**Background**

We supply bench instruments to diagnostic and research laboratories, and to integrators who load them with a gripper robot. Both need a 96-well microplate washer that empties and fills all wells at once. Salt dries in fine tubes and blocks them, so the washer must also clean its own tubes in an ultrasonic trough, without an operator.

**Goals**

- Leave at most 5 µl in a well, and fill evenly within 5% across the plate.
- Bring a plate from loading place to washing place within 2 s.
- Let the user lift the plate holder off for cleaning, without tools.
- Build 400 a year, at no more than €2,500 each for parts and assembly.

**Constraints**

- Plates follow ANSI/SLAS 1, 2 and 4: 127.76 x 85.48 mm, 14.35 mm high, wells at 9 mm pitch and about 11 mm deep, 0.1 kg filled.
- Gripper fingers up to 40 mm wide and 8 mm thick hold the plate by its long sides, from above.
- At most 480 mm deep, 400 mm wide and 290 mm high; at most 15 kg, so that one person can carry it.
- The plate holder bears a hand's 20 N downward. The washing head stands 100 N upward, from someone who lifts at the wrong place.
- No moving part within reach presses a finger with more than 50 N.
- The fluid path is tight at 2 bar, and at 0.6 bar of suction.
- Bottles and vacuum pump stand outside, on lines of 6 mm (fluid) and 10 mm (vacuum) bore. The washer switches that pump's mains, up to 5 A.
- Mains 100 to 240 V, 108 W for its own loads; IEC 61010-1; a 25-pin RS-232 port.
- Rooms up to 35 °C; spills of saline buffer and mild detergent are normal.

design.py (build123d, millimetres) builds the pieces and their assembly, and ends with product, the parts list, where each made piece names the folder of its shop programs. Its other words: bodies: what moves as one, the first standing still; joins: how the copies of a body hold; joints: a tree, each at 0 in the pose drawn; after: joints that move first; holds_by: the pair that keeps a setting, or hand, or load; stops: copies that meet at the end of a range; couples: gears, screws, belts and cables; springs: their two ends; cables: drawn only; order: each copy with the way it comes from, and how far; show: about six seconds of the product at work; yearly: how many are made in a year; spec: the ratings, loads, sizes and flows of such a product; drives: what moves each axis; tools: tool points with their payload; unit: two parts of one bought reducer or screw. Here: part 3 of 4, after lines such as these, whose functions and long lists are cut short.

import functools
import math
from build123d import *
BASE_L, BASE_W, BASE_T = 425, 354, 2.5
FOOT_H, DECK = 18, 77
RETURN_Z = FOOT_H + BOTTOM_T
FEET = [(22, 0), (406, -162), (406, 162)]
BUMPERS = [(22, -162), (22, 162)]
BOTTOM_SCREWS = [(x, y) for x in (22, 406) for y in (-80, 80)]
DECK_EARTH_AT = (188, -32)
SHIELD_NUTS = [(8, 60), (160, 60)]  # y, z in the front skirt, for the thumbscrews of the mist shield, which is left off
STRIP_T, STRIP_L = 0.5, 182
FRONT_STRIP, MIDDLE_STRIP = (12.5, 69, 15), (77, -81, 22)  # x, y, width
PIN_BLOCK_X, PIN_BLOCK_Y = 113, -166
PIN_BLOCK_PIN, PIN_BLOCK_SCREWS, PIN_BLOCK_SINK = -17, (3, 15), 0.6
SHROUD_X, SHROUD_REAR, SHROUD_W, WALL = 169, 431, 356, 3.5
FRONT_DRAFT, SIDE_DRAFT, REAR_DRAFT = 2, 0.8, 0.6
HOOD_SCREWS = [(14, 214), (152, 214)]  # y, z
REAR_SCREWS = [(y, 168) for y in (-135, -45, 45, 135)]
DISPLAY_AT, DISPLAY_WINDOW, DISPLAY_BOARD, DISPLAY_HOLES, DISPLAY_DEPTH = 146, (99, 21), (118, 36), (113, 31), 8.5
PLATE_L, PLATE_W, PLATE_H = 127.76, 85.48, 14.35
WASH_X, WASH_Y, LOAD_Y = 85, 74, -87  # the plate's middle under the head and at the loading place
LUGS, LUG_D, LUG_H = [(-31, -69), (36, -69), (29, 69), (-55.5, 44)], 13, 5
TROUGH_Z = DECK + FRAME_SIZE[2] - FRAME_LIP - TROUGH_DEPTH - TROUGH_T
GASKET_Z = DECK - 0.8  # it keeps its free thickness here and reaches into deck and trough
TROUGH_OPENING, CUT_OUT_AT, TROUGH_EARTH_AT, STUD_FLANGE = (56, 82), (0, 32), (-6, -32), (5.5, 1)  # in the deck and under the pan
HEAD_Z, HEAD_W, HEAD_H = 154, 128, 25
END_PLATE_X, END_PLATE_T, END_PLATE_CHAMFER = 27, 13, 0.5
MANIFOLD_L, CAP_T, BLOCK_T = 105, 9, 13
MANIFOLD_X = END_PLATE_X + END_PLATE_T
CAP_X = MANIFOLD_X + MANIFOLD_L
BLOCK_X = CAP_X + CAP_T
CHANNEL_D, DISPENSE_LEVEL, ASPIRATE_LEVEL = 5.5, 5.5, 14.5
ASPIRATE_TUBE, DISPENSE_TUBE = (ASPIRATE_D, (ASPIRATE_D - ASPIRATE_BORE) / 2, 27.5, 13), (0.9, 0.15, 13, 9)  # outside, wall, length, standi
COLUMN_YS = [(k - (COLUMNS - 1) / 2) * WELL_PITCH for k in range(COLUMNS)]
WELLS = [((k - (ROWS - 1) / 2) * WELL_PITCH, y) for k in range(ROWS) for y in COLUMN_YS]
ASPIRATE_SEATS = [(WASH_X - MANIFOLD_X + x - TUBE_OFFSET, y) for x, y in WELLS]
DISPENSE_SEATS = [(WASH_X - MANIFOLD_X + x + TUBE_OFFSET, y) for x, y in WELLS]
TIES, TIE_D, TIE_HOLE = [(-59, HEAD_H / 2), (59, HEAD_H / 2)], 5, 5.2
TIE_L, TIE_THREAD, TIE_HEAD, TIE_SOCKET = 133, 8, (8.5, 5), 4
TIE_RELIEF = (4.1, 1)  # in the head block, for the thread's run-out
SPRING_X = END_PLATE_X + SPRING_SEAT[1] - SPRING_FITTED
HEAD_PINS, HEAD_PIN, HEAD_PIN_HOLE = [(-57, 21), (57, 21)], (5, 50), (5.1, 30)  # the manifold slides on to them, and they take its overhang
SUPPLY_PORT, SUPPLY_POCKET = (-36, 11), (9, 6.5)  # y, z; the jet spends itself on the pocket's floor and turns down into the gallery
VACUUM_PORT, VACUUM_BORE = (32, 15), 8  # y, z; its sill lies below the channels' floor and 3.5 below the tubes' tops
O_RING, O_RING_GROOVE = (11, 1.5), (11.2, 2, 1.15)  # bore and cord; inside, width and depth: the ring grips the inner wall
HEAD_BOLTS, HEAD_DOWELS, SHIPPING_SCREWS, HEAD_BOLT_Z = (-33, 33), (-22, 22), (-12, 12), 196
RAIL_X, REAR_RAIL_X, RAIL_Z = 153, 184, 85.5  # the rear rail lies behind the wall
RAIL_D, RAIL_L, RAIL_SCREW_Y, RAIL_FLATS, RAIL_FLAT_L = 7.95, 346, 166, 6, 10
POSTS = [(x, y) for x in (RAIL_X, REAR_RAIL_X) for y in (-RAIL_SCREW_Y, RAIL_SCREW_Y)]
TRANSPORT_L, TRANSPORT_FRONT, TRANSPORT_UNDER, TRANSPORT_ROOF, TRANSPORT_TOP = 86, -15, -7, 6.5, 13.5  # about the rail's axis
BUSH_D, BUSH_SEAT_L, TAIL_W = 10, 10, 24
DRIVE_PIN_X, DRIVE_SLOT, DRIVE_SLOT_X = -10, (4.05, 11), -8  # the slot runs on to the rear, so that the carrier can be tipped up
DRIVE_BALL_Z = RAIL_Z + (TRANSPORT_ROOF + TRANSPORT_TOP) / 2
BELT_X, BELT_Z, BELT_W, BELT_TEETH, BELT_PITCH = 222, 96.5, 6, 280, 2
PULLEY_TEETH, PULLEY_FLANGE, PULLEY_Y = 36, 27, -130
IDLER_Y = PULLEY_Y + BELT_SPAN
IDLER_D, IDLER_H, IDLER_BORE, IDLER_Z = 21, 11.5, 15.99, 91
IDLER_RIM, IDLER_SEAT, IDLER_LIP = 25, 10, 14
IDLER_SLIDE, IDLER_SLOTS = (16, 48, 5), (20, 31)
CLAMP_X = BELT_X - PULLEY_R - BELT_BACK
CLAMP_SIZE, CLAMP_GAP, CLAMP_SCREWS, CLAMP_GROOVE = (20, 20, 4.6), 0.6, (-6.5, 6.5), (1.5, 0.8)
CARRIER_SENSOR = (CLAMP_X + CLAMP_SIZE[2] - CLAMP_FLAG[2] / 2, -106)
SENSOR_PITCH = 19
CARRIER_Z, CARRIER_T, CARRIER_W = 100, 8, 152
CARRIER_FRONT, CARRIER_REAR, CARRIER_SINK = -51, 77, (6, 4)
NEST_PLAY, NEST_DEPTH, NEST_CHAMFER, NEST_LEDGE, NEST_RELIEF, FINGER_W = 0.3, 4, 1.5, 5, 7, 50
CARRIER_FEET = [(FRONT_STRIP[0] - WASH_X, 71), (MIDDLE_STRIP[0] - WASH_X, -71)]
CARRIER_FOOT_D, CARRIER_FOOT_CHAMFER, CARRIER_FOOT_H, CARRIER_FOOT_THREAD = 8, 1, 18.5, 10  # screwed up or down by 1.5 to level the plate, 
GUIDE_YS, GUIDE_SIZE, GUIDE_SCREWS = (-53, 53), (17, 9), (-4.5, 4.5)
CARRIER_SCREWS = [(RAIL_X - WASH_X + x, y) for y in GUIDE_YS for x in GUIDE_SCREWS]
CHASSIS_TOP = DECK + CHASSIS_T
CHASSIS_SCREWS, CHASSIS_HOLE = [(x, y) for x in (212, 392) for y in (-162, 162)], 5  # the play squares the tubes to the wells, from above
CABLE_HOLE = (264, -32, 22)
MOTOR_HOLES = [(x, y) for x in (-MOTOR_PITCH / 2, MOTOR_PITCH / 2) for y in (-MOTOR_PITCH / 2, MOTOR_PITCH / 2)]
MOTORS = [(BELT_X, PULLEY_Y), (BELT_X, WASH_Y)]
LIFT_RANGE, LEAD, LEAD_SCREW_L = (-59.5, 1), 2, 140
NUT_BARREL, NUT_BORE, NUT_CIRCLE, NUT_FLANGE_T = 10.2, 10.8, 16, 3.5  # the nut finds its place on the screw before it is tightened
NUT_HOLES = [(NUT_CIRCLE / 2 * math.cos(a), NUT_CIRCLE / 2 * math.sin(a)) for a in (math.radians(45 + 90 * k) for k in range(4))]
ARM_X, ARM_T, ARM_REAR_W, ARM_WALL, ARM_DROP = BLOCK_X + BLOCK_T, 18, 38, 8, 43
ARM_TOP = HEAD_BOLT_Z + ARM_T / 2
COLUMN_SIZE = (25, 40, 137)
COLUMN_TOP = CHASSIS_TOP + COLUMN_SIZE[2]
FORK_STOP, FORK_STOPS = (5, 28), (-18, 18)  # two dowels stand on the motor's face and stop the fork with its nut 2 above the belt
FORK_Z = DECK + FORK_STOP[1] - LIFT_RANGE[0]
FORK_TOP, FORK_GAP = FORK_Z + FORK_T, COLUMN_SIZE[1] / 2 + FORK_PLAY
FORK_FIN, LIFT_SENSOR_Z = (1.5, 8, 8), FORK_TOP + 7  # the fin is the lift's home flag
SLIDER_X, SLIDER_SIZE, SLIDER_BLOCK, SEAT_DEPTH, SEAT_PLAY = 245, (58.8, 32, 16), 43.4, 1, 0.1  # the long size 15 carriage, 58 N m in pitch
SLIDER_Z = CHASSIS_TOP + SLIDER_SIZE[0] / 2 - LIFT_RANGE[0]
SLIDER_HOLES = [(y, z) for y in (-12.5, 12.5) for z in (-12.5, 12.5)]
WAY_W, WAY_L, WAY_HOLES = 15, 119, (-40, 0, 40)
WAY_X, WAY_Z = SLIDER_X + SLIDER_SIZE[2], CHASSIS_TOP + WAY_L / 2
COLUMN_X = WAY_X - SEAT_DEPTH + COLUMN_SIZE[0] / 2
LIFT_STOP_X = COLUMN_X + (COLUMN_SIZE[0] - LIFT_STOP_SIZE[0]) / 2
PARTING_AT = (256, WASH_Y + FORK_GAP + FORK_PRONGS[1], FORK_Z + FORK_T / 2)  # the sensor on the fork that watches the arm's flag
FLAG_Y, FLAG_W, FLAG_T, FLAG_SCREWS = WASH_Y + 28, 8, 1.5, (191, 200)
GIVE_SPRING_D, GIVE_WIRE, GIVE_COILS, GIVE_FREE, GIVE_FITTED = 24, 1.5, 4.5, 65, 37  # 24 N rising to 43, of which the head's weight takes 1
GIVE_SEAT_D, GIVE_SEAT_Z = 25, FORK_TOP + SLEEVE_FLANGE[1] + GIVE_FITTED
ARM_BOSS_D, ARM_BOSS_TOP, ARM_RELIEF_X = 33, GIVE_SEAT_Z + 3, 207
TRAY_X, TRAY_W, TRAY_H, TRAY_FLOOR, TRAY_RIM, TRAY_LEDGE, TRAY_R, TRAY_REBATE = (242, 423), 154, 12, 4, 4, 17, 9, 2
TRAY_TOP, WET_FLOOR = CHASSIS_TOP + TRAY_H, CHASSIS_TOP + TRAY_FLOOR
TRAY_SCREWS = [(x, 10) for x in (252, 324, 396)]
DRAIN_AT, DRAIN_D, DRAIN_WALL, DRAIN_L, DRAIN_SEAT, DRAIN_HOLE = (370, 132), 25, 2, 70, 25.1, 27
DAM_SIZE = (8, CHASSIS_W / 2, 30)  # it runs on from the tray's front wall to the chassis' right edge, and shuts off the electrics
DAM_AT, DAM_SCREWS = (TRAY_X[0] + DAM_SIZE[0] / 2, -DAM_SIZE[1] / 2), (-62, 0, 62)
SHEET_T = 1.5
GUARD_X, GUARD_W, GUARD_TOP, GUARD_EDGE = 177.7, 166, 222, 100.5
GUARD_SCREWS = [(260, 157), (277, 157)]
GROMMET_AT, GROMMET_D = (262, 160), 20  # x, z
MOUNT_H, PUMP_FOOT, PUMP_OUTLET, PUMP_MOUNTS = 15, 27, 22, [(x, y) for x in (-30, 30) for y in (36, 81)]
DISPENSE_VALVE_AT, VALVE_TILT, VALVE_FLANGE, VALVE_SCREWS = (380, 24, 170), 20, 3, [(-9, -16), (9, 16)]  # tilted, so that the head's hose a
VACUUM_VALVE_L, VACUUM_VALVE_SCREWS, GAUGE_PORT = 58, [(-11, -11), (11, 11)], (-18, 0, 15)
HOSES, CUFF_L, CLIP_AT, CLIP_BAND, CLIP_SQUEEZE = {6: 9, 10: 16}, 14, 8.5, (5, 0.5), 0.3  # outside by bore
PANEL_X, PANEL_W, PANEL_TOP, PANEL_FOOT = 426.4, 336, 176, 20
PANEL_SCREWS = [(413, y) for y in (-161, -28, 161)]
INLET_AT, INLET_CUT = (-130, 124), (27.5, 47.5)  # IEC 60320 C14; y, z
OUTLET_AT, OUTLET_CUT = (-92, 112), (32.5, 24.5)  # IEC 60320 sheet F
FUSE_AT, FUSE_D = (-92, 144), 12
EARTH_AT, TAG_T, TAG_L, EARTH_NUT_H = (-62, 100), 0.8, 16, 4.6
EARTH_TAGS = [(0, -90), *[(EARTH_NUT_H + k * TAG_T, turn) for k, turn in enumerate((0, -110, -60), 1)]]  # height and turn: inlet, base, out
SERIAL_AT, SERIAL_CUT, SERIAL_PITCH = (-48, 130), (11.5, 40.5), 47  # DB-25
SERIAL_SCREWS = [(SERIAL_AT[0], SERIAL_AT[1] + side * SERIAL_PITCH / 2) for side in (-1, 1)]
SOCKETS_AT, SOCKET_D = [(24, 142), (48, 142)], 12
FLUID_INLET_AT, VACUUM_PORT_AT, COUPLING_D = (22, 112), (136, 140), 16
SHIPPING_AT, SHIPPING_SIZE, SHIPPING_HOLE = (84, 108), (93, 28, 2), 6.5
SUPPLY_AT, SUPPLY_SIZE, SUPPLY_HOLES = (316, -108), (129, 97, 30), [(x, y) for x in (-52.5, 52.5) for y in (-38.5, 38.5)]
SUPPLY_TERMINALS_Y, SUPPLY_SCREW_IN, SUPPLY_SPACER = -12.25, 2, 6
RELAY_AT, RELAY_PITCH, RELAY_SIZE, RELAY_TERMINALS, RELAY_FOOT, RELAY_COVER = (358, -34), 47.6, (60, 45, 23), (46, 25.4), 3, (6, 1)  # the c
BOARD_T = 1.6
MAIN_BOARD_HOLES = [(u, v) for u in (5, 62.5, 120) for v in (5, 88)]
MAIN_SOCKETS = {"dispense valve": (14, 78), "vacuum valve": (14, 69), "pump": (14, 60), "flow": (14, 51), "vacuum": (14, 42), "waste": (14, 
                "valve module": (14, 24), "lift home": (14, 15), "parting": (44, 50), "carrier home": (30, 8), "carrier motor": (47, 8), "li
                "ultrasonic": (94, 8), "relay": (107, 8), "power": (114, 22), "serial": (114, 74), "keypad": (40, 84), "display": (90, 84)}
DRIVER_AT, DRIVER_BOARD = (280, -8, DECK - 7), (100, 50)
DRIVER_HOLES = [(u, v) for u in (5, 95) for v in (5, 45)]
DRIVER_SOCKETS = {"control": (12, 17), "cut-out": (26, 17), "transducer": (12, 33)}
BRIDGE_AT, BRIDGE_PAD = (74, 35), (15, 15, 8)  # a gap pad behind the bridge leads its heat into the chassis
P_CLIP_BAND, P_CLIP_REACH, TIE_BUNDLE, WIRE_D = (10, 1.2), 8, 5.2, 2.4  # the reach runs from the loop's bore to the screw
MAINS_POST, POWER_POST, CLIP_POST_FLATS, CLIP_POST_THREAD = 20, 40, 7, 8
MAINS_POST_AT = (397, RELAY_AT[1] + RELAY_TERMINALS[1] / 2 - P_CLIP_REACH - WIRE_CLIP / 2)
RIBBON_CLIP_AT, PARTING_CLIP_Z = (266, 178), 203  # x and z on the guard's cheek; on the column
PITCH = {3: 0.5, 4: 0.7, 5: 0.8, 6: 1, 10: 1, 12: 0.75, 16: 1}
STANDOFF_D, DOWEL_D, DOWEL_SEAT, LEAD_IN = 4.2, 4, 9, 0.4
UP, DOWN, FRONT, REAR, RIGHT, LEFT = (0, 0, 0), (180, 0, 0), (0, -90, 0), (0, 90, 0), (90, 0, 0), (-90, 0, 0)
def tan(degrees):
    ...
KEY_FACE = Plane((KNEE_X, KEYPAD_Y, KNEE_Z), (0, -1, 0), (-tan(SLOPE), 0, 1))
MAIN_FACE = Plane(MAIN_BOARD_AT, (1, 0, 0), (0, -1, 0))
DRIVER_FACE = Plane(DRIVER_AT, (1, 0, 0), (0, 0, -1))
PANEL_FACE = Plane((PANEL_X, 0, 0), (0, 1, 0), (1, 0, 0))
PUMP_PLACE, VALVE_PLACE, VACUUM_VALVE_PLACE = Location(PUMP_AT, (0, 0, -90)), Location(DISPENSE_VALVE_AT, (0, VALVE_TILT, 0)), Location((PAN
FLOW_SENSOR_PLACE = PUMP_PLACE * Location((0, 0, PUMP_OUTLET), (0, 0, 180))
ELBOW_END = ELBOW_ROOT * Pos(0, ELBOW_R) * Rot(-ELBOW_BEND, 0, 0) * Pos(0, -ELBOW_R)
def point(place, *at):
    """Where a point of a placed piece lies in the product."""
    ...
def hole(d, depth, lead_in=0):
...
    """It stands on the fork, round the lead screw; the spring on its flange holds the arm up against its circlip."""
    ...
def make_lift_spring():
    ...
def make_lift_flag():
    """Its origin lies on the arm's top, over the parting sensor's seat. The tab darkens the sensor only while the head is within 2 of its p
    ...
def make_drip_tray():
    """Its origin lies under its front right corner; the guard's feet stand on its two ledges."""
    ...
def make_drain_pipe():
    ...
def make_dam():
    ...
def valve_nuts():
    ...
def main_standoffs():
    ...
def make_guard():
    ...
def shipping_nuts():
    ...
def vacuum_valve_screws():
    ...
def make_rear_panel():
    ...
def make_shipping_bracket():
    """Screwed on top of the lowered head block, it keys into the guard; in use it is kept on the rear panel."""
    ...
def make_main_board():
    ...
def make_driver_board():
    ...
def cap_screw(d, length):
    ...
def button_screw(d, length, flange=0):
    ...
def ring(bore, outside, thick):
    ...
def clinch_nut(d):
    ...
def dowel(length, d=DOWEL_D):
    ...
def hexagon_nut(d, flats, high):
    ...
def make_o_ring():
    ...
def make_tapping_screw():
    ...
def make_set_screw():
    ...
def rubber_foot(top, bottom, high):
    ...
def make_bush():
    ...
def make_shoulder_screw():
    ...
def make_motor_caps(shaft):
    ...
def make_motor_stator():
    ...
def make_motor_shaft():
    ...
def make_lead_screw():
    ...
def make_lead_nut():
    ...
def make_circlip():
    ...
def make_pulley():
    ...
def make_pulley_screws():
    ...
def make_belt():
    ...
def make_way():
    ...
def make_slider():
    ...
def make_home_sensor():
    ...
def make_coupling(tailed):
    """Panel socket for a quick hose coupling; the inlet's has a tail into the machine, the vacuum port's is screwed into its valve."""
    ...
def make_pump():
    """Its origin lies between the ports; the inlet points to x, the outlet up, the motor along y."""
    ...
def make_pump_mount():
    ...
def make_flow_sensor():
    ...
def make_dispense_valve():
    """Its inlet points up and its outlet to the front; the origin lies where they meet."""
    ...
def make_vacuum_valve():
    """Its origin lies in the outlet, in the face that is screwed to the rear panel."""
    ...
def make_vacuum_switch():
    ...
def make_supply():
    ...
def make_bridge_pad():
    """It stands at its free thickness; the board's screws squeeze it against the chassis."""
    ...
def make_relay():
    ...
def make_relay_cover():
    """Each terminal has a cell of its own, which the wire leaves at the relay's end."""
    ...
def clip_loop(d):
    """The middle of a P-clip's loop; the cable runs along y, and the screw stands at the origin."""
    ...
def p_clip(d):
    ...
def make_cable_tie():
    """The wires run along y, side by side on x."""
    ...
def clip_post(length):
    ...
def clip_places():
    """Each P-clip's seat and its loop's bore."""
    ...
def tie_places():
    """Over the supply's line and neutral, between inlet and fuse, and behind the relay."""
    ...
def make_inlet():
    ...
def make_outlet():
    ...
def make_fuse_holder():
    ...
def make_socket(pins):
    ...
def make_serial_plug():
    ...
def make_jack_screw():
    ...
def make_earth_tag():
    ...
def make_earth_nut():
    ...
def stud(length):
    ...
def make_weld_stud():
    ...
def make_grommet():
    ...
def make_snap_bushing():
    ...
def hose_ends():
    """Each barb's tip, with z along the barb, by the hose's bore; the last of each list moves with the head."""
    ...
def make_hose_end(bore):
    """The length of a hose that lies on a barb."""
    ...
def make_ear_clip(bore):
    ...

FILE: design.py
def make_microplate():
    with BuildPart() as plate:
        with BuildSketch():
            RectangleRounded(PLATE_W, PLATE_L, 3.18)
        extrude(amount=2.4)
        with BuildSketch():
            RectangleRounded(PLATE_W - 3, PLATE_L - 3, 2)
        extrude(amount=PLATE_H)
        with Locations(*[(x, y, PLATE_H) for x, y in WELLS]):
            hole(6.6, 10.9)
    return plate.part


def on_panel(at, out=0):
    return PANEL_FACE.location * Pos(*at, out)


def on_head(x, y=0, z=0, way=UP):
    return Location((x, WASH_Y + y, HEAD_Z + z), way)


def on_carrier(x, y, z, way=UP):
    return Location((WASH_X + x, LOAD_Y + y, z), way)


if __name__ == "__main__":
    holes = chassis_holes()
    under_deck, foot_top, washer_t = DECK - BASE_T, CHASSIS_TOP + SHEET_T, 0.8
    display_face, trough_earth = KEY_FACE.location * Pos(0, DISPLAY_AT, -DISPLAY_DEPTH), Location((WASH_X, WASH_Y, TROUGH_Z)) * Location((*TROUGH_EARTH_AT, 0), DOWN)
    clamp_face = Plane((CLAMP_X, LOAD_Y, BELT_Z), (0, -1, 0), (-1, 0, 0)).location
    pulley_turn = (0, 0, 180 / PULLEY_TEETH)
    nut4, nut5, washer4 = clinch_nut(4), clinch_nut(5), ring(4.3, 9, washer_t)
    foot, bumper, post, rail, bush = rubber_foot(26, 22, FOOT_H), rubber_foot(15, 13, 8), make_rail_post(), make_rail(), make_bush()
    aspirate, dispense, plug, tie, spring = make_aspirate_tube(), make_dispense_tube(), make_channel_plug(), make_head_screw(), make_head_spring()
    guide, carrier_foot, sensor, mount, stator = make_carrier_guide(), make_carrier_foot(), make_home_sensor(), make_pump_mount(), make_motor_stator()
    inner_ring, outer_ring, tie_washer, washer6 = ring(5, 8.5, 5), ring(8.6, 16, 5), ring(5.3, 13, 1), ring(6.4, 12, 1.6)
    jack_screw, lock_washer, supply_washer, spacer = make_jack_screw(), ring(6.1, 9.9, 1.6), ring(3.1, 5.6, 1), ring(3.2, 6, SUPPLY_SPACER)
    tag, earth_nut, panel_earth, deck_earth = make_earth_tag(), make_earth_nut(), Location((PANEL_X - SHEET_T, *EARTH_AT), FRONT), Location((*DECK_EARTH_AT, under_deck), DOWN)
    supply_end, supply_clip, vacuum_end, vacuum_clip = make_hose_end(6), make_ear_clip(6), make_hose_end(10), make_ear_clip(10)
    pin20, head_pin, standoff8, standoff12 = dowel(20), dowel(*HEAD_PIN[::-1]), ring(3, STANDOFF_D, 8), ring(3, STANDOFF_D, 12)
    o_ring, tapping_screw, fork_stop, cable_tie, clips = make_o_ring(), make_tapping_screw(), dowel(*FORK_STOP[::-1]), make_cable_tie(), clip_places()
    assembly = Compound(children=[
        Location((0, 0, 0)) * make_base(),  # Base-1
        *[Location((x, y, under_deck), DOWN) * nut4 for x, y in deck_nuts()],  # Deck nut
        *[Location((x, y, RETURN_Z + BASE_T)) * nut4 for x, y in foot_nuts()],  # Foot nut
        *[Location((BASE_T, y, z), REAR) * nut4 for y, z in SHIELD_NUTS],  # Shield nut
        Location((*DECK_EARTH_AT, DECK), DOWN) * stud(12),  # Deck earth stud-1
        *[deck_earth * Location((0, 0, k * TAG_T), (0, 0, turn)) * tag for k, turn in enumerate((-90, 90))],  # Deck earth tag
        deck_earth * Pos(0, 0, 2 * TAG_T) * earth_nut,  # Deck earth nut-1
        Location((0, 0, FOOT_H)) * make_bottom_plate(),  # Bottom plate-1
        *[Location((x, y, FOOT_H), DOWN) * button_screw(4, 8) for x, y in BOTTOM_SCREWS],  # Bottom screw
        *[Location((x, y, FOOT_H)) * foot for x, y in FEET],  # Foot
        *[Location((x, y, FOOT_H)) * bumper for x, y in BUMPERS],  # Bumper
        *[Location((x, y, FOOT_H - 3), DOWN) * cap_screw(4, 10) for x, y in FEET + BUMPERS],  # Foot screw
        Location((*FRONT_STRIP[:2], DECK)) * make_front_strip(),  # Front glide strip-1
        Location((*MIDDLE_STRIP[:2], DECK)) * make_middle_strip(),  # Middle glide strip-1
        Location((PIN_BLOCK_X, PIN_BLOCK_Y, DECK)) * make_pin_block(),  # Pin block-1
        Location((PIN_BLOCK_X + PIN_BLOCK_PIN, PIN_BLOCK_Y, DECK + 1)) * dowel(24),  # Datum pin-1
        *[Location((PIN_BLOCK_X + x, PIN_BLOCK_Y, under_deck), DOWN) * cap_screw(3, 10) for x in PIN_BLOCK_SCREWS],  # Pin block screw
        Location((WASH_X, WASH_Y, GASKET_Z)) * make_trough_gasket(),  # Trough gasket-1
        Location((WASH_X, WASH_Y, TROUGH_Z)) * make_trough(),  # Trough-1
        Location((WASH_X, WASH_Y, TROUGH_Z)) * make_transducer(),  # Transducer-1
        Location((WASH_X, WASH_Y, TROUGH_Z)) * Location((*CUT_OUT_AT, 0), DOWN) * make_cut_out(),  # Trough cut-out-1
        trough_earth * make_weld_stud(),  # Trough earth stud-1
        trough_earth * Pos(0, 0, STUD_FLANGE[1]) * washer4,  # Trough earth washer-1
        trough_earth * Location((0, 0, STUD_FLANGE[1] + washer_t), (0, 0, -90)) * tag,  # Trough earth tag-1
        trough_earth * Pos(0, 0, STUD_FLANGE[1] + washer_t + TAG_T) * earth_nut,  # Trough earth nut-1
        Location((WASH_X, WASH_Y, DECK)) * make_trough_frame(),  # Trough frame-1
        *[Location((WASH_X + x, WASH_Y + y, DECK + LUG_H)) * button_screw(4, 12) for x, y in LUGS],  # Trough screw
        Location((0, 0, DECK)) * make_chassis(),  # Chassis-1
        *[Location((x, y, CHASSIS_TOP)) * washer4 for x, y in CHASSIS_SCREWS],  # Chassis washer
        *[Location((x, y, CHASSIS_TOP + washer_t)) * cap_screw(4, 12) for x, y in CHASSIS_SCREWS],  # Chassis screw
        Location((*CABLE_HOLE[:2], DECK)) * make_snap_bushing(),  # Cable bushing-1
        Location((*MOTORS[0], DECK)) * make_motor_caps(5),  # Carrier motor caps-1
        Location((*MOTORS[0], DECK)) * stator,  # Carrier motor stator-1
        Location((*MOTORS[0], DECK), pulley_turn) * make_motor_shaft(),  # Carrier motor shaft-1
        Location((*MOTORS[1], DECK)) * make_motor_caps(8),  # Lift motor caps-1
        Location((*MOTORS[1], DECK)) * stator,  # Lift motor stator-1
        Location((*MOTORS[1], DECK)) * make_lead_screw(),  # Lead screw-1
        *[Location((x, y, CHASSIS_TOP)) * cap_screw(3, 8) for x, y in holes["motor screws"]],  # Motor screw
        Location((*MOTORS[0], BELT_Z - 11.5), pulley_turn) * make_pulley(),  # Pulley-1
        Location((*MOTORS[0], BELT_Z - 11.5), pulley_turn) * make_pulley_screws(),  # Pulley set screws-1
        Location((BELT_X, IDLER_Y, CHASSIS_TOP)) * make_idler_slide(),  # Idler slide-1
        Location((BELT_X, IDLER_Y, IDLER_Z)) * make_idler_wheel(),  # Idler wheel-1
        *[Location((BELT_X, IDLER_Y, IDLER_Z + z)) * inner_ring for z in (0, 5)],  # Idler inner ring
        *[Location((BELT_X, IDLER_Y, IDLER_Z + z)) * outer_ring for z in (0, 5)],  # Idler outer ring
        Location((BELT_X, IDLER_Y, IDLER_Z + IDLER_SEAT)) * make_shoulder_screw(),  # Idler axle-1
        *[Location((x, y, CHASSIS_TOP + IDLER_SLIDE[2])) * washer4 for x, y in holes["idler"]],  # Idler washer
        *[Location((x, y, CHASSIS_TOP + IDLER_SLIDE[2] + washer_t)) * cap_screw(4, 12) for x, y in holes["idler"]],  # Idler screw
        Location((*MOTORS[0], BELT_Z), (0, 0, 90)) * make_belt(),  # Belt-1
        *[Location((x, y, DECK)) * post for x, y in POSTS],  # Rail post
        *[Location((x, 0, RAIL_Z), RIGHT) * rail for x in (RAIL_X, REAR_RAIL_X)],  # Rail
        *[Location((x, y, RAIL_Z + RAIL_FLATS / 2)) * washer4 for x, y in POSTS],  # Rail washer
        *[Location((x, y, RAIL_Z + RAIL_FLATS / 2 + washer_t)) * cap_screw(4, 20) for x, y in POSTS],  # Rail screw
        Location((RAIL_X, LOAD_Y, RAIL_Z)) * make_transport(),  # Transport-1
        Location((RAIL_X, LOAD_Y + TRANSPORT_L / 2, RAIL_Z), LEFT) * bush,  # Bush-1
        Location((RAIL_X, LOAD_Y - TRANSPORT_L / 2, RAIL_Z), RIGHT) * bush,  # Bush-2
        Location((REAR_RAIL_X, LOAD_Y + TAIL_W / 2, RAIL_Z), LEFT) * bush,  # Bush-3
        clamp_face * make_belt_clamp(),  # Belt clamp-1
        *[Location((CLAMP_X + CLAMP_SIZE[2], LOAD_Y, BELT_Z + z), REAR) * button_screw(3, 10) for z in CLAMP_SCREWS],  # Belt clamp screw
        Location((*CARRIER_SENSOR, CHASSIS_TOP)) * sensor,  # Home sensor-1
        Location((COLUMN_X, WASH_Y + COLUMN_SIZE[1] / 2, LIFT_SENSOR_Z), LEFT) * sensor,  # Home sensor-2
        *[Location((x, y, CHASSIS_TOP + 3.1)) * cap_screw(3, 8) for x, y in holes["sensor"]],  # Carrier sensor screw
        *[Location((COLUMN_X + side * SENSOR_PITCH / 2, WASH_Y + COLUMN_SIZE[1] / 2 + 3.1, LIFT_SENSOR_Z), LEFT) * cap_screw(3, 8) for side in (-1, 1)],  # Lift sensor screw
        on_carrier(0, 0, CARRIER_Z) * make_carrier(),  # Carrier-1
        on_carrier(RAIL_X + DRIVE_PIN_X - WASH_X, 0, DRIVE_BALL_Z) * make_drive_pin(),  # Drive pin-1
        *[on_carrier(RAIL_X - WASH_X, y, RAIL_Z) * guide for y in GUIDE_YS],  # Carrier guide
        *[on_carrier(x, y, DECK + STRIP_T) * carrier_foot for x, y in CARRIER_FEET],  # Carrier foot
        *[on_carrier(x, y, DECK + STRIP_T + CARRIER_FOOT_H) * hexagon_nut(3, 5.5, 2.4) for x, y in CARRIER_FEET],  # Levelling nut
        *[on_carrier(x, y, CARRIER_Z + CARRIER_T - CARRIER_SINK[1]) * cap_screw(3, 16) for x, y in CARRIER_FEET],  # Carrier foot screw
        *[on_carrier(x, y, CARRIER_Z + CARRIER_T - CARRIER_SINK[1]) * cap_screw(3, 10) for x, y in CARRIER_SCREWS],  # Carrier screw
        on_carrier(0, 0, CARRIER_Z + CARRIER_T - NEST_DEPTH) * make_microplate(),  # Microplate-1
        Location((COLUMN_X, WASH_Y, CHASSIS_TOP)) * make_lift_column(),  # Lift column-1
        *[Location((x, y, CHASSIS_TOP - 4)) * dowel(12) for x, y in holes["column dowels"]],  # Column dowel
        *[Location((x, y, DECK), DOWN) * cap_screw(5, 16) for x, y in holes["column screws"]],  # Column screw
        Location((WAY_X, WASH_Y, WAY_Z), FRONT) * make_way(),  # Lift rail-1
        Location((WAY_X, WASH_Y, SLIDER_Z), FRONT) * make_slider(),  # Lift slider-1
        *[Location((WAY_X - 5.5, WASH_Y, WAY_Z + z), FRONT) * cap_screw(3, 12) for z in WAY_HOLES],  # Lift rail screw
        Location((LIFT_STOP_X, WASH_Y, COLUMN_TOP)) * make_lift_stop(),  # Lift stop-1
        *[Location((LIFT_STOP_X + x, WASH_Y + y, COLUMN_TOP + z)) * button_screw(4, 12) for x, y, z in lift_stop_holes()],  # Lift stop screw
        *[Location((x, y, DECK)) * fork_stop for x, y in holes["fork stops"]],  # Fork stop
        Location((*MOTORS[1], FORK_Z)) * make_lift_fork(),  # Lift fork-1
        Location(PARTING_AT, LEFT) * sensor,  # Parting sensor-1
        *[Location((BELT_X + x, WASH_Y + y + 3.1, FORK_Z + z), LEFT) * cap_screw(3, 10) for x, y, z in parting_screws()],  # Parting sensor screw
        Location((*MOTORS[1], FORK_TOP)) * make_lift_sleeve(),  # Lift sleeve-1
        Location((*MOTORS[1], GIVE_SEAT_Z - GIVE_FITTED)) * make_lift_spring(),  # Lift spring-1
        Location((*MOTORS[1], ARM_BOSS_TOP)) * make_circlip(),  # Sleeve circlip-1
        Location((ARM_X, WASH_Y, HEAD_BOLT_Z)) * make_lift_arm(),  # Lift arm-1
        *[Location((SLIDER_X + SEAT_DEPTH - ARM_WALL, WASH_Y + y, SLIDER_Z + z), FRONT) * cap_screw(3, 10) for y, z in SLIDER_HOLES],  # Slider screw
        Location((*MOTORS[1], FORK_Z), DOWN) * make_lead_nut(),  # Lead nut-1
        *[Location((BELT_X + x, WASH_Y + y, FORK_Z - NUT_FLANGE_T), DOWN) * cap_screw(3, 10) for x, y in NUT_HOLES],  # Lead nut screw
        Location((*PARTING_AT[:2], ARM_TOP)) * make_lift_flag(),  # Lift flag-1
        *[Location((x, FLAG_Y, ARM_TOP + FLAG_T)) * cap_screw(3, 8) for x in FLAG_SCREWS],  # Flag screw
        *[Location((ARM_X + 8, WASH_Y + y, HEAD_BOLT_Z), FRONT) * pin20 for y in HEAD_DOWELS],  # Head dowel
        on_head(BLOCK_X) * make_head_block(),  # Head block-1
        Location((BLOCK_X + BLOCK_T / 2, WASH_Y + HEAD_DOWELS[1], HEAD_BOLT_Z + DOWEL_D / 2 + 6)) * make_set_screw(),  # Head levelling screw-1
        *[on_head(ARM_X, y, z, FRONT) * head_pin for y, z in HEAD_PINS],  # Head pin
        *[Location((BLOCK_X, WASH_Y + y, HEAD_BOLT_Z), FRONT) * washer6 for y in HEAD_BOLTS],  # Head bolt washer
        *[Location((BLOCK_X - 1.6, WASH_Y + y, HEAD_BOLT_Z), FRONT) * lock_washer for y in HEAD_BOLTS],  # Head bolt lock washer
        *[Location((BLOCK_X - 3.2, WASH_Y + y, HEAD_BOLT_Z), FRONT) * cap_screw(6, 25) for y in HEAD_BOLTS],  # Head bolt
        on_head(BLOCK_X, *SUPPLY_PORT, REAR) * make_supply_barb(),  # Supply barb-1
        on_head(BLOCK_X, *VACUUM_PORT, REAR) * make_vacuum_barb(),  # Vacuum barb-1
        on_head(MANIFOLD_X) * make_manifold(),  # Manifold-1
        on_head(CAP_X) * make_manifold_cap(),  # Manifold cap-1
        on_head(BLOCK_X - O_RING_GROOVE[2] / 2, *SUPPLY_PORT, REAR) * o_ring,  # Supply O-ring-1
        on_head(BLOCK_X - O_RING_GROOVE[2] / 2, *VACUUM_PORT, REAR) * o_ring,  # Vacuum O-ring-1
        *[on_head(MANIFOLD_X + x, y, -ASPIRATE_TUBE[3]) * aspirate for x, y in ASPIRATE_SEATS],  # Aspirate tube
        *[on_head(MANIFOLD_X + x, y, -DISPENSE_TUBE[3]) * dispense for x, y in DISPENSE_SEATS],  # Dispense tube
        *[on_head(MANIFOLD_X, y, (DISPENSE_LEVEL + ASPIRATE_LEVEL) / 2, FRONT) * plug for y in COLUMN_YS],  # Channel plug
        on_head(END_PLATE_X) * make_end_plate(),  # End plate-1
        *[on_head(SPRING_X, y, z, REAR) * spring for y, z in TIES],  # Head spring
        *[on_head(SPRING_X, y, z, FRONT) * tie_washer for y, z in TIES],  # Head washer
        *[on_head(BLOCK_X - TIE_L, y, z, FRONT) * tie for y, z in TIES],  # Head screw
        Location((TRAY_X[0], 0, CHASSIS_TOP)) * make_drip_tray(),  # Drip tray-1
        Location((*DRAIN_AT, WET_FLOOR - DRAIN_L)) * make_drain_pipe(),  # Drain pipe-1
        Location((*DAM_AT, CHASSIS_TOP)) * make_dam(),  # Dam-1
        *[Location((x, y, CHASSIS_TOP + DAM_SIZE[2])) * cap_screw(4, 35) for x, y in holes["dam"]],  # Dam screw
        Location((0, 0, 0)) * make_guard(),  # Guard-1
        *[Location((GUARD_X + SHEET_T, y, z), REAR) * nut5 for y, z in HOOD_SCREWS],  # Guard nut
        *[Location((x, 0, z), RIGHT) * nut4 for x, z in valve_nuts()],  # Valve nut
        Location((RIBBON_CLIP_AT[0], SHEET_T, RIBBON_CLIP_AT[1]), LEFT) * nut4,  # Clip nut-1
        *[Location((x, y, TRAY_TOP + SHEET_T)) * cap_screw(4, 18) for x, y in GUARD_SCREWS],  # Guard screw
        *[Location((x, y, TRAY_TOP + SHEET_T)) * cap_screw(4, 20) for x, y in TRAY_SCREWS],  # Tray screw
        Location((GROMMET_AT[0], 0, GROMMET_AT[1]), LEFT) * make_grommet(),  # Grommet-1
        *[Location((p.X, SHEET_T, p.Z), RIGHT) * standoff8 for p in main_standoffs()],  # Main standoff
        MAIN_FACE.location * make_main_board(),  # Main board-1
        *[MAIN_FACE.location * Pos(u, v, BOARD_T) * cap_screw(3, 8) for u, v in MAIN_BOARD_HOLES],  # Main board screw
        *[Location((x, y, CHASSIS_TOP), DOWN) * standoff12 for x, y in holes["standoffs"]],  # Driver standoff
        DRIVER_FACE.location * Pos(*BRIDGE_AT, DRIVER_AT[2] - DECK) * make_bridge_pad(),  # Bridge pad-1
        DRIVER_FACE.location * make_driver_board(),  # Ultrasonic board-1
        *[DRIVER_FACE.location * Pos(u, v, BOARD_T) * cap_screw(3, 8) for u, v in DRIVER_HOLES],  # Ultrasonic board screw
        *[Location((x, y, CHASSIS_TOP)) * spacer for x, y in holes["supply screws"]],  # Supply spacer
        Location((*SUPPLY_AT, CHASSIS_TOP + SUPPLY_SPACER)) * make_supply(),  # Power supply-1
        *[Location((x, y, DECK), DOWN) * supply_washer for x, y in holes["supply screws"]],  # Supply lock washer
        *[Location((x, y, DECK - 1), DOWN) * cap_screw(3, 14) for x, y in holes["supply screws"]],  # Supply screw
        Location((*RELAY_AT, CHASSIS_TOP)) * make_relay(),  # Pump relay-1
        Location((*RELAY_AT, CHASSIS_TOP)) * make_relay_cover(),  # Relay cover-1
        Location((*holes["relay"][1], CHASSIS_TOP + RELAY_FOOT)) * cap_screw(4, 8),  # Relay screw-1
        Location((*holes["relay"][0], CHASSIS_TOP + RELAY_FOOT)) * clip_post(POWER_POST),  # Power post-1
        Location((*MAINS_POST_AT, CHASSIS_TOP)) * clip_post(MAINS_POST),  # Mains post-1
        clips["Mains"][0] * p_clip(clips["Mains"][1]),  # Mains clip-1
        clips["Power"][0] * p_clip(clips["Power"][1]),  # Power clip-1
        clips["Ribbon"][0] * p_clip(clips["Ribbon"][1]),  # Ribbon clip-1
        clips["Parting"][0] * p_clip(clips["Parting"][1]),  # Parting clip-1
        *[seat * Pos(0, 0, 2 * P_CLIP_BAND[1]) * button_screw(4, 8) for seat, _ in clips.values()],  # Clip screw
        *[place * cable_tie for place in tie_places()],  # Cable tie
        *[Location((x, y, WET_FLOOR)) * mount for x, y in holes["pump"]],  # Pump mount
        PUMP_PLACE * make_pump(),  # Dispense pump-1
        *[Location((x, y, WET_FLOOR + MOUNT_H + 2)) * cap_screw(4, 6) for x, y in holes["pump"]],  # Pump screw
        FLOW_SENSOR_PLACE * make_flow_sensor(),  # Flow sensor-1
        VALVE_PLACE * make_dispense_valve(),  # Dispense valve-1
        *[Location((x, SHEET_T + VALVE_FLANGE, z), LEFT) * cap_screw(4, 8) for x, z in valve_nuts()],  # Dispense valve screw
        VACUUM_VALVE_PLACE * make_vacuum_valve(),  # Vacuum valve-1
        VACUUM_VALVE_PLACE * Pos(*GAUGE_PORT) * make_vacuum_switch(),  # Vacuum switch-1
        *[on_panel(at) * button_screw(4, 10) for at in vacuum_valve_screws()],  # Vacuum valve screw
        *[place * supply_end for place in hose_ends()[6]],  # Supply hose end

        *[place * supply_clip for place in hose_ends()[6]],  # Supply hose clip
        *[place * vacuum_end for place in hose_ends()[10]],  # Vacuum hose end
        *[place * vacuum_clip for place in hose_ends()[10]],  # Vacuum hose clip
        Location((0, 0, 0)) * make_rear_panel(),  # Rear panel-1
        *[Location((PANEL_X - SHEET_T, y, z), FRONT) * nut4 for y, z in REAR_SCREWS + shipping_nuts()],  # Panel nut
        *[Location((x, y, foot_top)) * cap_screw(4, 6) for x, y in PANEL_SCREWS],  # Panel screw
        on_panel(INLET_AT) * make_inlet(),  # Mains inlet-1
        on_panel(OUTLET_AT) * make_outlet(),  # Pump outlet-1
        on_panel(FUSE_AT) * make_fuse_holder(),  # Pump fuse-1
        on_panel(SERIAL_AT) * make_serial_plug(),  # Serial plug-1
        *[on_panel(at, 1) * jack_screw for at in SERIAL_SCREWS],  # Jack screw
        *[Location((PANEL_X - SHEET_T, *at), FRONT) * Rot(0, 0, 30) * hexagon_nut(3, 5.5, 15) for at in SERIAL_SCREWS],  # Jack screw nut
        *[Location((PANEL_X - SHEET_T, *at), FRONT) * hexagon_nut(SOCKET_D, 15, 2.5) for at in [FUSE_AT, *SOCKETS_AT]],  # Socket nut
        Location((PANEL_X - SHEET_T, *FLUID_INLET_AT), FRONT) * hexagon_nut(COUPLING_D, 19, 3),  # Coupling nut-1
        on_panel(SOCKETS_AT[0]) * make_socket(2),  # Waste sensor socket-1
        on_panel(SOCKETS_AT[1]) * make_socket(6),  # Valve module socket-1
        on_panel(FLUID_INLET_AT) * make_coupling(True),  # Fluid inlet-1
        on_panel(VACUUM_PORT_AT) * make_coupling(False),  # Vacuum port-1
        Location((PANEL_X, *EARTH_AT), FRONT) * stud(16),  # Earth stud-1
        *[panel_earth * Location((0, 0, z), (0, 0, turn)) * tag for z, turn in EARTH_TAGS],  # Earth tag
        *[panel_earth * Pos(0, 0, EARTH_TAGS[k][0] + TAG_T) * earth_nut for k in (0, -1)],  # Earth nut
        on_panel(SHIPPING_AT) * make_shipping_bracket(),  # Shipping bracket-1
        *[on_panel(at, SHIPPING_SIZE[2]) * button_screw(4, 8) for at in shipping_nuts()],  # Shipping screw
        Location((0, 0, 0)) * make_shroud(),  # Shroud-1
        KEY_FACE.location * make_keypad(),  # Keypad-1
        KEY_FACE.location * make_keypad_window(),  # Keypad window-1
        display_face * make_display(),  # Display-1
        *[screw * Location((0, 0, -BOARD_T), DOWN) * tapping_screw for screw in display_screws()],  # Display screw
        *[Location((SHROUD_X + (z - 5 - DECK) * tan(FRONT_DRAFT), y, z), FRONT) * button_screw(5, 10, 11.8) for y, z in HOOD_SCREWS],  # Hood screw
        *[Location((SHROUD_REAR - (z - 3 - DECK) * tan(REAR_DRAFT), y, z), REAR) * button_screw(4, 10) for y, z in REAR_SCREWS],  # Shroud screw
    ])


# ---------------------------------------------------------------- product

def copies(name, count, first=1):
    return [f"{name}-{k}" for k in range(first, first + count)]


def made(folder, material, finish, **more):
    return {"folder": folder, "material": material, "finish": finish, **more}


def standard(name, finish="stainless steel"):
    return {"bought": name, "finish": finish}


def unit(name, material, finish, grams, *threads, **more):
    return {"bought": name, "material": material, "finish": finish, "grams": grams, **({"threads": list(threads)} if threads else {}), **more}


def thread(d, start, end, male=False, pitch=None):
    return {"male": male, "d": d, "pitch": pitch or PITCH[d], "from": list(start), "to": list(end)}


def panel_thread(d):
    return thread(d, (0, 0, 0), (0, 0, -12), True)


def put(what, way=None, travel=40, **more):
    return {"put": [what] if isinstance(what, str) else what, **({"from": list(way), "travel": travel} if way else {}), **more}


def group(name, *steps):
    return {"group": name, "steps": list(steps)}


def cable(d, finish, *points):
    """A cable or hose through points on the frame; a point that begins with a body's name moves with that body."""
    places = [Vector(*p[-3:]) for p in points]
    legs = [(b - a).normalized() for a, b in zip(places, places[1:])]
    ways = [(a + b).normalized() for a, b in zip(legs[:1] + legs, legs + legs[-1:])]
    return {"d": d, "finish": finish, "through": [[p[0] if len(p) > 3 else "frame", [round(v, 2) for v in at], [round(v, 3) for v in way]] for p, at, way in zip(points, places, ways)]}


def hose(bore, first, *between):
    """From one barb to the next, by way of (body, place, direction); the hose is held nowhere between."""
    ends = hose_ends()[bore]
    start, end = (Plane(place) for place in ends[first:first + 2])
    points = [("frame", start.origin, start.z_dir), *between, ("head" if first + 2 == len(ends) else "frame", end.origin, -end.z_dir)]
    return {"d": HOSES[bore], "finish": "white rubber", "through": [[body, [round(v, 2) for v in at], [round(v, 3) for v in way]] for body, at, way in points]}


def onto_barb(line, k, way):
    return put(f"{line} hose end-{k}", way, 16), put(f"{line} hose clip-{k}", way, 16)


def lead(socket, d, *points, finish="grey plastic"):
    """A cable that is plugged into the main board."""
    return cable(d, finish, *[tuple(MAIN_FACE.from_local_coords((*MAIN_SOCKETS[socket], z))) for z in (BOARD_T, 12)], *points)


def wet_lead(socket, *points, arch=-36):
    """A cable from the main board through the grommet to the wet side, where it keeps under the head's hose."""
    turn = math.radians(40 * list(MAIN_SOCKETS).index(socket) + 22)
    x, z = GROMMET_AT[0] + 4.6 * math.sin(turn), GROMMET_AT[1] + 4.6 * math.cos(turn)
    (u, _, v), side = MAIN_FACE.from_local_coords(MAIN_SOCKETS[socket]), 15 + GROMMET_AT[0] - x
    return lead(socket, 2.8, ((u + x) / 2, arch, (v + z) / 2), (x, -16, z), (x, -4, z), (x, 3, z), (x + 16, side, z - 5), (x + 52, side + 4, z - 14), *points)


def wire(colour, *points):
    return cable(WIRE_D, f"{colour} plastic", *points)


def clipped(name, aside=0):
    """Points along a P-clip's loop."""
    seat, d = clip_places()[name]
    return [point(seat * Pos(*clip_loop(d)), aside, y, 0) for y in (-7, -4, 4, 7)]


def tied(k, side):
    """Points along one of the two wires in a cable tie."""
    return [point(tie_places()[k], side * WIRE_D / 2, y, 0) for y in (-3, 0, 3)]


def earth_tag(k, out=0):
    z, turn = EARTH_TAGS[k]
    return tuple((Location((PANEL_X - SHEET_T, *EARTH_AT), FRONT) * Rot(0, 0, turn) * Pos(0, TAG_L + out, z + 2.5)).position)


def tab(at, tabs, k, depth):
    return PANEL_X - depth, at[0] + tabs[k][0], at[1] + tabs[k][1]


def terminal(k, z=18):
    return SUPPLY_AT[0] + SUPPLY_SIZE[0] / 2 - 8.5, SUPPLY_AT[1] + SUPPLY_TERMINALS_Y + 9.5 * (k - 3), CHASSIS_TOP + SUPPLY_SPACER + z


def relay_terminal(end, side, out=0):
    return RELAY_AT[0] + (RELAY_TERMINALS[0] / 2 + out) * end, RELAY_AT[1] + RELAY_TERMINALS[1] / 2 * side, CHASSIS_TOP + RELAY_SIZE[2] + 1.5


def under_trough(at, x, down):
    return WASH_X + at[0] + x, WASH_Y + at[1], TROUGH_Z - down


def on_keys(x, s, depth):
    return tuple(KEY_FACE.from_local_coords((x, s, -depth)))


def on_driver(socket, z):
    return tuple(DRIVER_FACE.from_local_coords((*DRIVER_SOCKETS[socket], z)))


ABOVE, BELOW, AHEAD, BEHIND, FROM_LEFT, FROM_RIGHT = (0, 0, 1), (0, 0, -1), (-1, 0, 0), (1, 0, 0), (0, 1, 0), (0, -1, 0)
OFF_KEYS, VALVE_IN, VALVE_OUT, OFF_ELBOW = (tuple(round(v, 5) for v in way) for way in (KEY_FACE.z_dir, Plane(VALVE_PLACE).z_dir, -Plane(VALVE_PLACE).x_dir, Plane(ELBOW_END).z_dir))
ALU, SHEET_ALU, STEEL, STAINLESS, ACETAL = "aluminium 6061-T6", "aluminium 5052-H32", "steel DC01", "stainless steel 304", "acetal (POM)"
BLACK_ALU, BLACK_PAINT = "black anodised", "#141416 paint"
CARRIER_MOTOR, LIFT_MOTOR = "hybrid stepper motor NEMA 17 with lead socket, 40 long, D shaft 5, 1.7 A, 0.42 N m", "lead screw stepper motor 17 x 40, Tr8 x 2, 140 long, 0.42 N m"
PULLEY, WAY = "timing pulley GT2, 36 teeth, 6 mm belt, bore 5", "stainless profile rail and carriage miniature 15, long, 119 long, 6.37 kN"
IDLER_BEARING = "stainless ball bearing 625-2RS, 5 x 16 x 5, sealed"
RELAY = "solid state relay 10 A, 24 to 380 V AC, control 3 to 32 V DC, with clip-on terminal cover"
KEYPAD = "membrane keypad, 25 keys, with display window and ribbon tail"
MOTOR_THREADS = [thread(3, (x, y, 0), (x, y, -4.5)) for x, y in MOTOR_HOLES]
BARBS = {"Supply": ["Fluid inlet-1", "Dispense pump-1", "Flow sensor-1", "Dispense valve-1", "Dispense valve-1", "Supply barb-1"],
         "Vacuum": ["Vacuum valve-1", "Vacuum barb-1"]}
ASPIRATE_TUBES, DISPENSE_TUBES = copies("Aspirate tube", len(WELLS)), copies("Dispense tube", len(WELLS))
SUPPLY_Y, SUPPLY_Z, VACUUM_Y, VACUUM_Z = WASH_Y + SUPPLY_PORT[0], HEAD_Z + SUPPLY_PORT[1], WASH_Y + VACUUM_PORT[0], HEAD_Z + VACUUM_PORT[1]
LIFT_STROKE = LIFT_RANGE[1] - LIFT_RANGE[0]
WASH, EMPTY, FILL = WASH_Y - LOAD_Y, -33, -24  # carrier under the head; tips at the wells' floor; tips at their rim

product = {
    "name": "96-well microplate washer with ultrasonic trough",
    "yearly": 400,
    "pieces": {
        "Base": made("base", SHEET_ALU, BLACK_PAINT),
        "Bottom plate": made("bottom_plate", STEEL, BLACK_PAINT),
        "Front glide strip": made("front_strip", "PET", "#737b8a plastic"),
        "Middle glide strip": made("middle_strip", "PET", "#737b8a plastic"),
        "Pin block": made("pin_block", ALU, BLACK_ALU),
        "Shroud": made("shroud", "ABS V0", "#b4b6bb paint"),
        "Trough": made("trough", STAINLESS, "polished stainless steel"),
        "Trough frame": made("trough_frame", ACETAL, "#17171b plastic"),
        "Trough gasket": made("trough_gasket", "foam", "black foam"),
        "Chassis": made("chassis", ALU, "aluminium"),
        "Rail": made("rail", "stainless steel 303", "polished stainless steel"),
        "Rail post": made("rail_post", "stainless steel 303", "stainless steel"),
        "Transport": made("transport", ALU, BLACK_ALU),
        "Belt clamp": made("belt_clamp", ALU, BLACK_ALU),
        "Idler wheel": made("idler_wheel", ALU, "aluminium"),
        "Idler slide": made("idler_slide", ALU, "aluminium"),
        "Carrier": made("carrier", ALU, BLACK_ALU),
        "Drive pin": made("drive_pin", "stainless steel 303", "stainless steel"),
        "Carrier guide": made("carrier_guide", ACETAL, "black plastic"),
        "Carrier foot": made("carrier_foot", ACETAL, "black plastic"),
        "Lift column": made("lift_column", ALU, BLACK_ALU),
        "Lift arm": made("lift_arm", ALU, BLACK_ALU),
        "Lift fork": made("lift_fork", ACETAL, "black plastic"),
        "Lift sleeve": made("lift_sleeve", ACETAL, "black plastic"),
        "Lift spring": made("lift_spring", STAINLESS, "stainless steel"),  # spring-hard wire
        "Lift stop": made("lift_stop", ALU, "aluminium"),
        "Lift flag": made("lift_flag", SHEET_ALU, BLACK_ALU),
        "Head block": made("head_block", ALU, BLACK_ALU, threads=[thread(4, (TIE_RELIEF[1], y, z), (BLOCK_T, y, z)) for y, z in TIES]),
        "Supply barb": made("supply_barb", "stainless steel 316", "stainless steel"),
        "Vacuum barb": made("vacuum_barb", "stainless steel 316", "stainless steel"),
        "Manifold": made("manifold", "PVC", "#858a91 plastic"),
        "Manifold cap": made("manifold_cap", "PVC", "#858a91 plastic"),
        "Aspirate tube": made("aspirate_tube", "stainless steel 316", "stainless steel"),
        "Dispense tube": made("dispense_tube", "stainless steel 316", "stainless steel"),
        "Channel plug": made("channel_plug", "silicone", "white rubber"),
        "End plate": made("end_plate", ALU, BLACK_ALU),
        "Head spring": made("head_spring", STAINLESS, "stainless steel"),  # spring-hard wire
        "Head screw": made("head_screw", STAINLESS, "stainless steel", threads=[thread(4, (0, 0, -TIE_L), (0, 0, -TIE_L - TIE_THREAD), True)]),
        "Drip tray": made("drip_tray", "PVC", "#858a91 plastic"),
        "Drain pipe": made("drain_pipe", "PVC", "#2b2c2e plastic"),
        "Dam": made("dam", "PVC", "#858a91 plastic"),
        "Guard": made("guard", STEEL, BLACK_PAINT),
        "Rear panel": made("rear_panel", STEEL, "zinc steel"),
        "Shipping bracket": made("shipping_bracket", STAINLESS, "stainless steel"),
        "Main board": made("main_board", "FR4", "green plastic"),
        "Ultrasonic board": made("ultrasonic_board", "FR4", "green plastic"),
        "Carrier motor caps": unit(CARRIER_MOTOR, "die-cast aluminium", "aluminium", 53, *MOTOR_THREADS),
        "Carrier motor stator": unit(CARRIER_MOTOR, "laminated steel", "black paint", 223),
        "Carrier motor shaft": unit(CARRIER_MOTOR, "stainless steel 303", "ground steel", 4),
        "Lift motor caps": unit(LIFT_MOTOR, "die-cast aluminium", "aluminium", 54, *MOTOR_THREADS),
        "Lift motor stator": unit(LIFT_MOTOR, "laminated steel", "black paint", 220),
        "Lead screw": unit(LIFT_MOTOR, STAINLESS, "stainless steel", 48, thread(8, (0, 0, 3), (0, 0, LEAD_SCREW_L), True, LEAD)),
        "Lead nut": unit(LIFT_MOTOR, ACETAL, "black plastic", 3, thread(8, (0, 0, -10), (0, 0, 5), False, LEAD)),
        "Pulley": unit(PULLEY, "aluminium 6061", "aluminium", 13, thread(3, (2.5, 0, 3.5), (8, 0, 3.5)), thread(3, (0, 2.5, 3.5), (0, 8, 3.5))),
        "Pulley set screws": unit(PULLEY, "steel 45H", "black steel", 0.45, thread(3, (2.5, 0, 3.5), (7.5, 0, 3.5), True), thread(3, (0, 2, 3.5), (0, 7, 3.5), True)),
        "Belt": unit("timing belt round-tooth 2 mm, 6 wide, cut from the roll, 560 long, 280 teeth", "rubber", "black rubber", 4, flexible=True),  # its ends meet under the clamp; drawn closed
        "Idler inner ring": unit(IDLER_BEARING, "stainless steel 420", "ground steel", 1.5),
        "Idler outer ring": unit(IDLER_BEARING, "stainless steel 420", "ground steel", 3.5),
        "Idler axle": unit("shoulder screw 5 x 10, M4", "stainless steel 303", "stainless steel", 3.6, thread(4, (0, 0, -10), (0, 0, -17), True)),
        "Bush": unit("flanged plain bush 8 x 10 x 10, flange 15, plastic", "filled pa6 with solid lubricant", "dark grey plastic", 0.55),
        "Lift rail": unit(WAY, "stainless steel 420", "ground steel", 126),
        "Lift slider": unit(WAY, "stainless steel 420", "ground steel", 92, *[thread(3, (z, y, 16), (z, y, 12)) for y, z in SLIDER_HOLES]),
        "Home sensor": unit("slotted optical switch 5 V, 3.1 mm gap, with lead", "PC", "black plastic", 3),
        "Parting sensor": unit("slotted optical switch 5 V, 3.1 mm gap, open collector on when dark, with flexible lead", "PC", "black plastic", 3),
        "Sleeve circlip": unit("shaft circlip DIN 471 16 x 1, groove 15.2 x 1.1", "stainless spring steel 301", "stainless steel", 0.756),
        # 3 to 4 nF, and 200 to 1000 ohm at resonance under the filled trough
        "Transducer": unit("ultrasonic cleaning transducer, piezoceramic, 50 kHz 35 W, 3.4 nF, 45 x 47", "aluminium", "aluminium", 240),
        "Bridge pad": unit("thermal gap pad 15 x 15 x 8, 3 W/m K, 25 Shore 00, insulating, self-adhesive", "silicone", "grey rubber", 5),
        "Trough cut-out": unit("thermal cut-out without bracket, for bonding, opens at 50 C, 10 A", "phenolic", "black plastic", 4.6),
        "Trough earth stud": unit("weld stud M4 x 10, ISO 13918 PT, stainless", STAINLESS, "stainless steel", 0.9, thread(4, (0, 0, 2), (0, 0, 10), True)),
        "Dispense pump": unit("magnet-drive gear pump 24 V 30 W, 3 l/min, 2 bar", "stainless steel 316", "dark grey paint", 950, thread(10, (0, 0, PUMP_OUTLET), (0, 0, PUMP_OUTLET - 8))),
        "Pump mount": unit("rubber buffer mount 15 x 15 M4, stud 10 mm and tapped hole", "rubber NR", "black rubber", 7, thread(4, (0, 0, 0), (0, 0, -10), True), thread(4, (0, 0, MOUNT_H), (0, 0, MOUNT_H - 5))),
        "Flow sensor": unit("flow and fluid sensor 5 V, 0.3 to 4 l/min, M10 x 1, hose 6 mm", "PP", "white plastic", 20, thread(10, (0, 0, 0), (0, 0, -6), True)),
        "Dispense valve": unit("solenoid valve 2/2 for liquids, 24 V 5 W, closed at rest, hose 6 mm", "PPS-GF40", "black plastic", 170),
        "Vacuum valve": unit("solenoid valve 2/2 for vacuum and waste, 24 V 8 W, closed at rest, hose 10 mm on a 30 degree elbow to M16 x 1", "PPS-GF40", "black plastic", 300,
                             thread(10, GAUGE_PORT, (*GAUGE_PORT[:2], GAUGE_PORT[2] - 8)), thread(COUPLING_D, (0, 0, 0), (-12, 0, 0)),
                             *[thread(4, (0, y, z), (-10, y, z)) for y, z in VACUUM_VALVE_SCREWS]),
        "Vacuum switch": unit("vacuum switch -0.1 to -0.6 bar, 5 V, M10 x 1", "stainless steel 316", "stainless steel", 30, thread(10, (0, 0, 0), (0, 0, -6), True)),
        "Fluid inlet": unit("panel quick coupling M16 x 1 with stainless mesh filter, hose 6 mm", "PP", "white plastic", 8, panel_thread(COUPLING_D)),
        "Vacuum port": unit("quick coupling with captive seal, M16 x 1, bore 8 mm", "PP", "white plastic", 8, panel_thread(COUPLING_D)),
        "Coupling nut": unit("thin panel nut M16 x 1, 19 across flats", "brass", "nickel", 3, thread(COUPLING_D, (0, 0, 0), (0, 0, 3))),
        **{name: {**standard("ORING 11x1.5", "red rubber"), "material": "silicone"} for name in ("Supply O-ring", "Vacuum O-ring")},  # 50 Shore A
        "Power supply": unit("enclosed switching power supply 100-240 V AC to 24 V 108 W, 4.5 A", "aluminium", "aluminium", 340, *[thread(3, (x, y, 0), (x, y, SUPPLY_SCREW_IN)) for x, y in SUPPLY_HOLES]),
        "Pump relay": unit(RELAY, "PBT-GF30 V0", "white plastic", 103),
        "Relay cover": unit(RELAY, "PC", "clear", 6),
        **{f"{name} clip": unit(f"nylon P-clip {d} mm, 10 wide, M4, black", "PA6", "black plastic", 0.6, flexible=True) for name, (_, d) in clip_places().items()},
        **{name: unit(f"male-female hexagon standoff M4 x {length} + 8, 7 across flats, brass", "brass", "brass", grams,
                      thread(4, (0, 0, -1.05), (0, 0, -CLIP_POST_THREAD), True), thread(4, (0, 0, length), (0, 0, length - CLIP_POST_THREAD)))
           for name, length, grams in (("Mains post", MAINS_POST, 7.21), ("Power post", POWER_POST, 14.43))},
        "Cable tie": unit("cable tie 2.5 x 100, nylon, 80 N", "PA6", "white plastic", 0.3, flexible=True),
        "Mains inlet": unit("IEC appliance inlet with switch and fuse, C14, 10 A, snap-in, 1.5 mm", "PA6", "black plastic", 28),
        "Pump outlet": unit("IEC appliance outlet, sheet F, 10 A 250 V, snap-in, 1.5 mm", "PA6", "black plastic", 12),
        "Pump fuse": unit("panel fuse holder M12 with fuse 5 x 20, 5 A 250 V", "PA6", "black plastic", 8, panel_thread(FUSE_D)),
        "Serial plug": unit("D-sub plug DB-25 male, RS-232", "steel", "nickel", 14),
        "Jack screw": unit("D-sub jack screw, M3 stud", "brass", "nickel", 1, thread(3, (0, 0, 0), (0, 0, -6.5), True)),
        "Socket nut": unit("thin panel nut M12 x 0.75, 15 across flats", "brass", "nickel", 1.7, thread(SOCKET_D, (0, 0, 0), (0, 0, 2.5))),
        "Waste sensor socket": unit("circular panel socket M12, 2 pins, 30 V", "zinc", "nickel", 8, panel_thread(SOCKET_D)),
        "Valve module socket": unit("circular panel socket M12, 6 pins, 30 V", "zinc", "nickel", 8, panel_thread(SOCKET_D)),
        "Keypad": unit(KEYPAD, "PET", "#2b2c2e plastic", 26),
        "Keypad window": unit(KEYPAD, "PC", "clear", 2.5),
        "Display": unit("character LCD module 24 x 2, 118 x 36, 5 V", "glass", "#6f7f78 plastic", 48),
        "Grommet": unit("open cable grommet 20 x 15 for 1.5 mm sheet", "rubber", "black rubber", 1.6),
        "Cable bushing": unit("nylon snap bushing 22 x 19 for 5 mm plate", "PA6", "black plastic", 1),
        **{name: unit("ring terminal M4, insulated", "copper", "tin", 1) for name in ("Earth tag", "Deck earth tag", "Trough earth tag")},
        **{name: unit("serrated flange nut M4, class 8, zinc plated", "steel, class 8", "zinc steel", 1.46, thread(4, (0, 0, 0), (0, 0, EARTH_NUT_H))) for name in ("Earth nut", "Deck earth nut", "Trough earth nut")},
        "Jack screw nut": unit("brass hexagon spacer M3 x 15, tapped through", "brass", "brass", 2.64, thread(3, (0, 0, 0), (0, 0, 15))),
        "Supply spacer": unit("round spacer M3 x 6, bore 3.2, outside 6, aluminium", "aluminium 6061", "aluminium", 0.33),
        # These are the ends of four hoses, whose free lengths stand among the cables
        "Supply hose end": unit("braided silicone hose 6 x 9, 4 bar", "silicone", "white rubber", 0.6),
        "Vacuum hose end": unit("silicone vacuum hose 10 x 16, 60 Shore A", "silicone", "white rubber", 2),  # its wall stands full vacuum
        "Supply hose clip": unit("stepless ear clip 7.8 to 9.5, 5 wide", STAINLESS, "stainless steel", 0.8),
        "Vacuum hose clip": unit("stepless ear clip 14.5 to 17, 5 wide", STAINLESS, "stainless steel", 1.2),
        "Supply lock washer": unit("split lock washer DIN 7980 for M3", STAINLESS, "stainless steel", 0.1),
        "Foot": unit("rubber foot 26 x 18 with steel washer, screw hole M4", "rubber", "#2b2927 rubber", 9),
        "Bumper": unit("rubber foot 15 x 8 with steel washer, screw hole M4", "rubber", "#2b2927 rubber", 2),
        "Microplate": unit("96-well microplate, ANSI/SLAS, flat bottom", "PS", "clear", 45, prop=True),
        "Head bolt lock washer": unit("split lock washer DIN 7980 for M6", STAINLESS, "stainless steel", 0.6),
        "Head washer": unit("washer 5.3 x 13 x 1", STAINLESS, "stainless steel", 0.9),
        "Hood screw": unit("flanged button head screw M5 x 10", STAINLESS, "blackened steel", 3, thread(5, (0, 0, 0), (0, 0, -10), True)),
        "Trough screw": {**standard("ISO7380 M4x12 A2", "blackened steel"), "material": STAINLESS},
        **{name: standard(size) for size, names in {
            "CLINCH M4": ["Deck nut", "Foot nut", "Shield nut", "Panel nut", "Valve nut", "Clip nut"], "CLINCH M5": ["Guard nut"], "ISO4032 M3": ["Levelling nut"],
            "STANDOFF M3x8": ["Main standoff"], "STANDOFF M3x12": ["Driver standoff"], "STUD M4x12": ["Deck earth stud"], "STUD M4x16": ["Earth stud"],
            "ISO7089 M4": ["Idler washer", "Rail washer", "Chassis washer", "Trough earth washer"], "ISO7089 M6": ["Head bolt washer"],
            "ISO2338 4x12": ["Column dowel"], "ISO2338 4x20": ["Head dowel"], "ISO2338 4x24": ["Datum pin"], "ISO2338 5x28": ["Fork stop"], "ISO2338 5x50": ["Head pin"],
            "TAPPING 2.2x6.5": ["Display screw"], "ISO4026 M4x6": ["Head levelling screw"],
            "ISO4762 M3x8": ["Motor screw", "Carrier sensor screw", "Lift sensor screw", "Flag screw", "Main board screw", "Ultrasonic board screw"],
            "ISO4762 M3x10": ["Pin block screw", "Carrier screw", "Slider screw", "Lead nut screw", "Parting sensor screw"], "ISO4762 M3x12": ["Lift rail screw"],
            "ISO4762 M3x14": ["Supply screw"], "ISO4762 M3x16": ["Carrier foot screw"],
            "ISO4762 M4x6": ["Pump screw", "Panel screw"], "ISO4762 M4x8": ["Relay screw", "Dispense valve screw"],
            "ISO4762 M4x10": ["Foot screw"], "ISO4762 M4x12": ["Chassis screw", "Idler screw"], "ISO4762 M4x18": ["Guard screw"],
            "ISO4762 M4x20": ["Rail screw", "Tray screw"], "ISO4762 M4x35": ["Dam screw"], "ISO4762 M5x16": ["Column screw"], "ISO4762 M6x25": ["Head bolt"],
            "ISO7380 M3x10": ["Belt clamp screw"], "ISO7380 M4x8": ["Shipping screw", "Bottom screw", "Clip screw"],
            "ISO7380 M4x10": ["Shroud screw", "Vacuum valve screw"], "ISO7380 M4x12": ["Lift stop screw"]}.items() for name in names},
    },
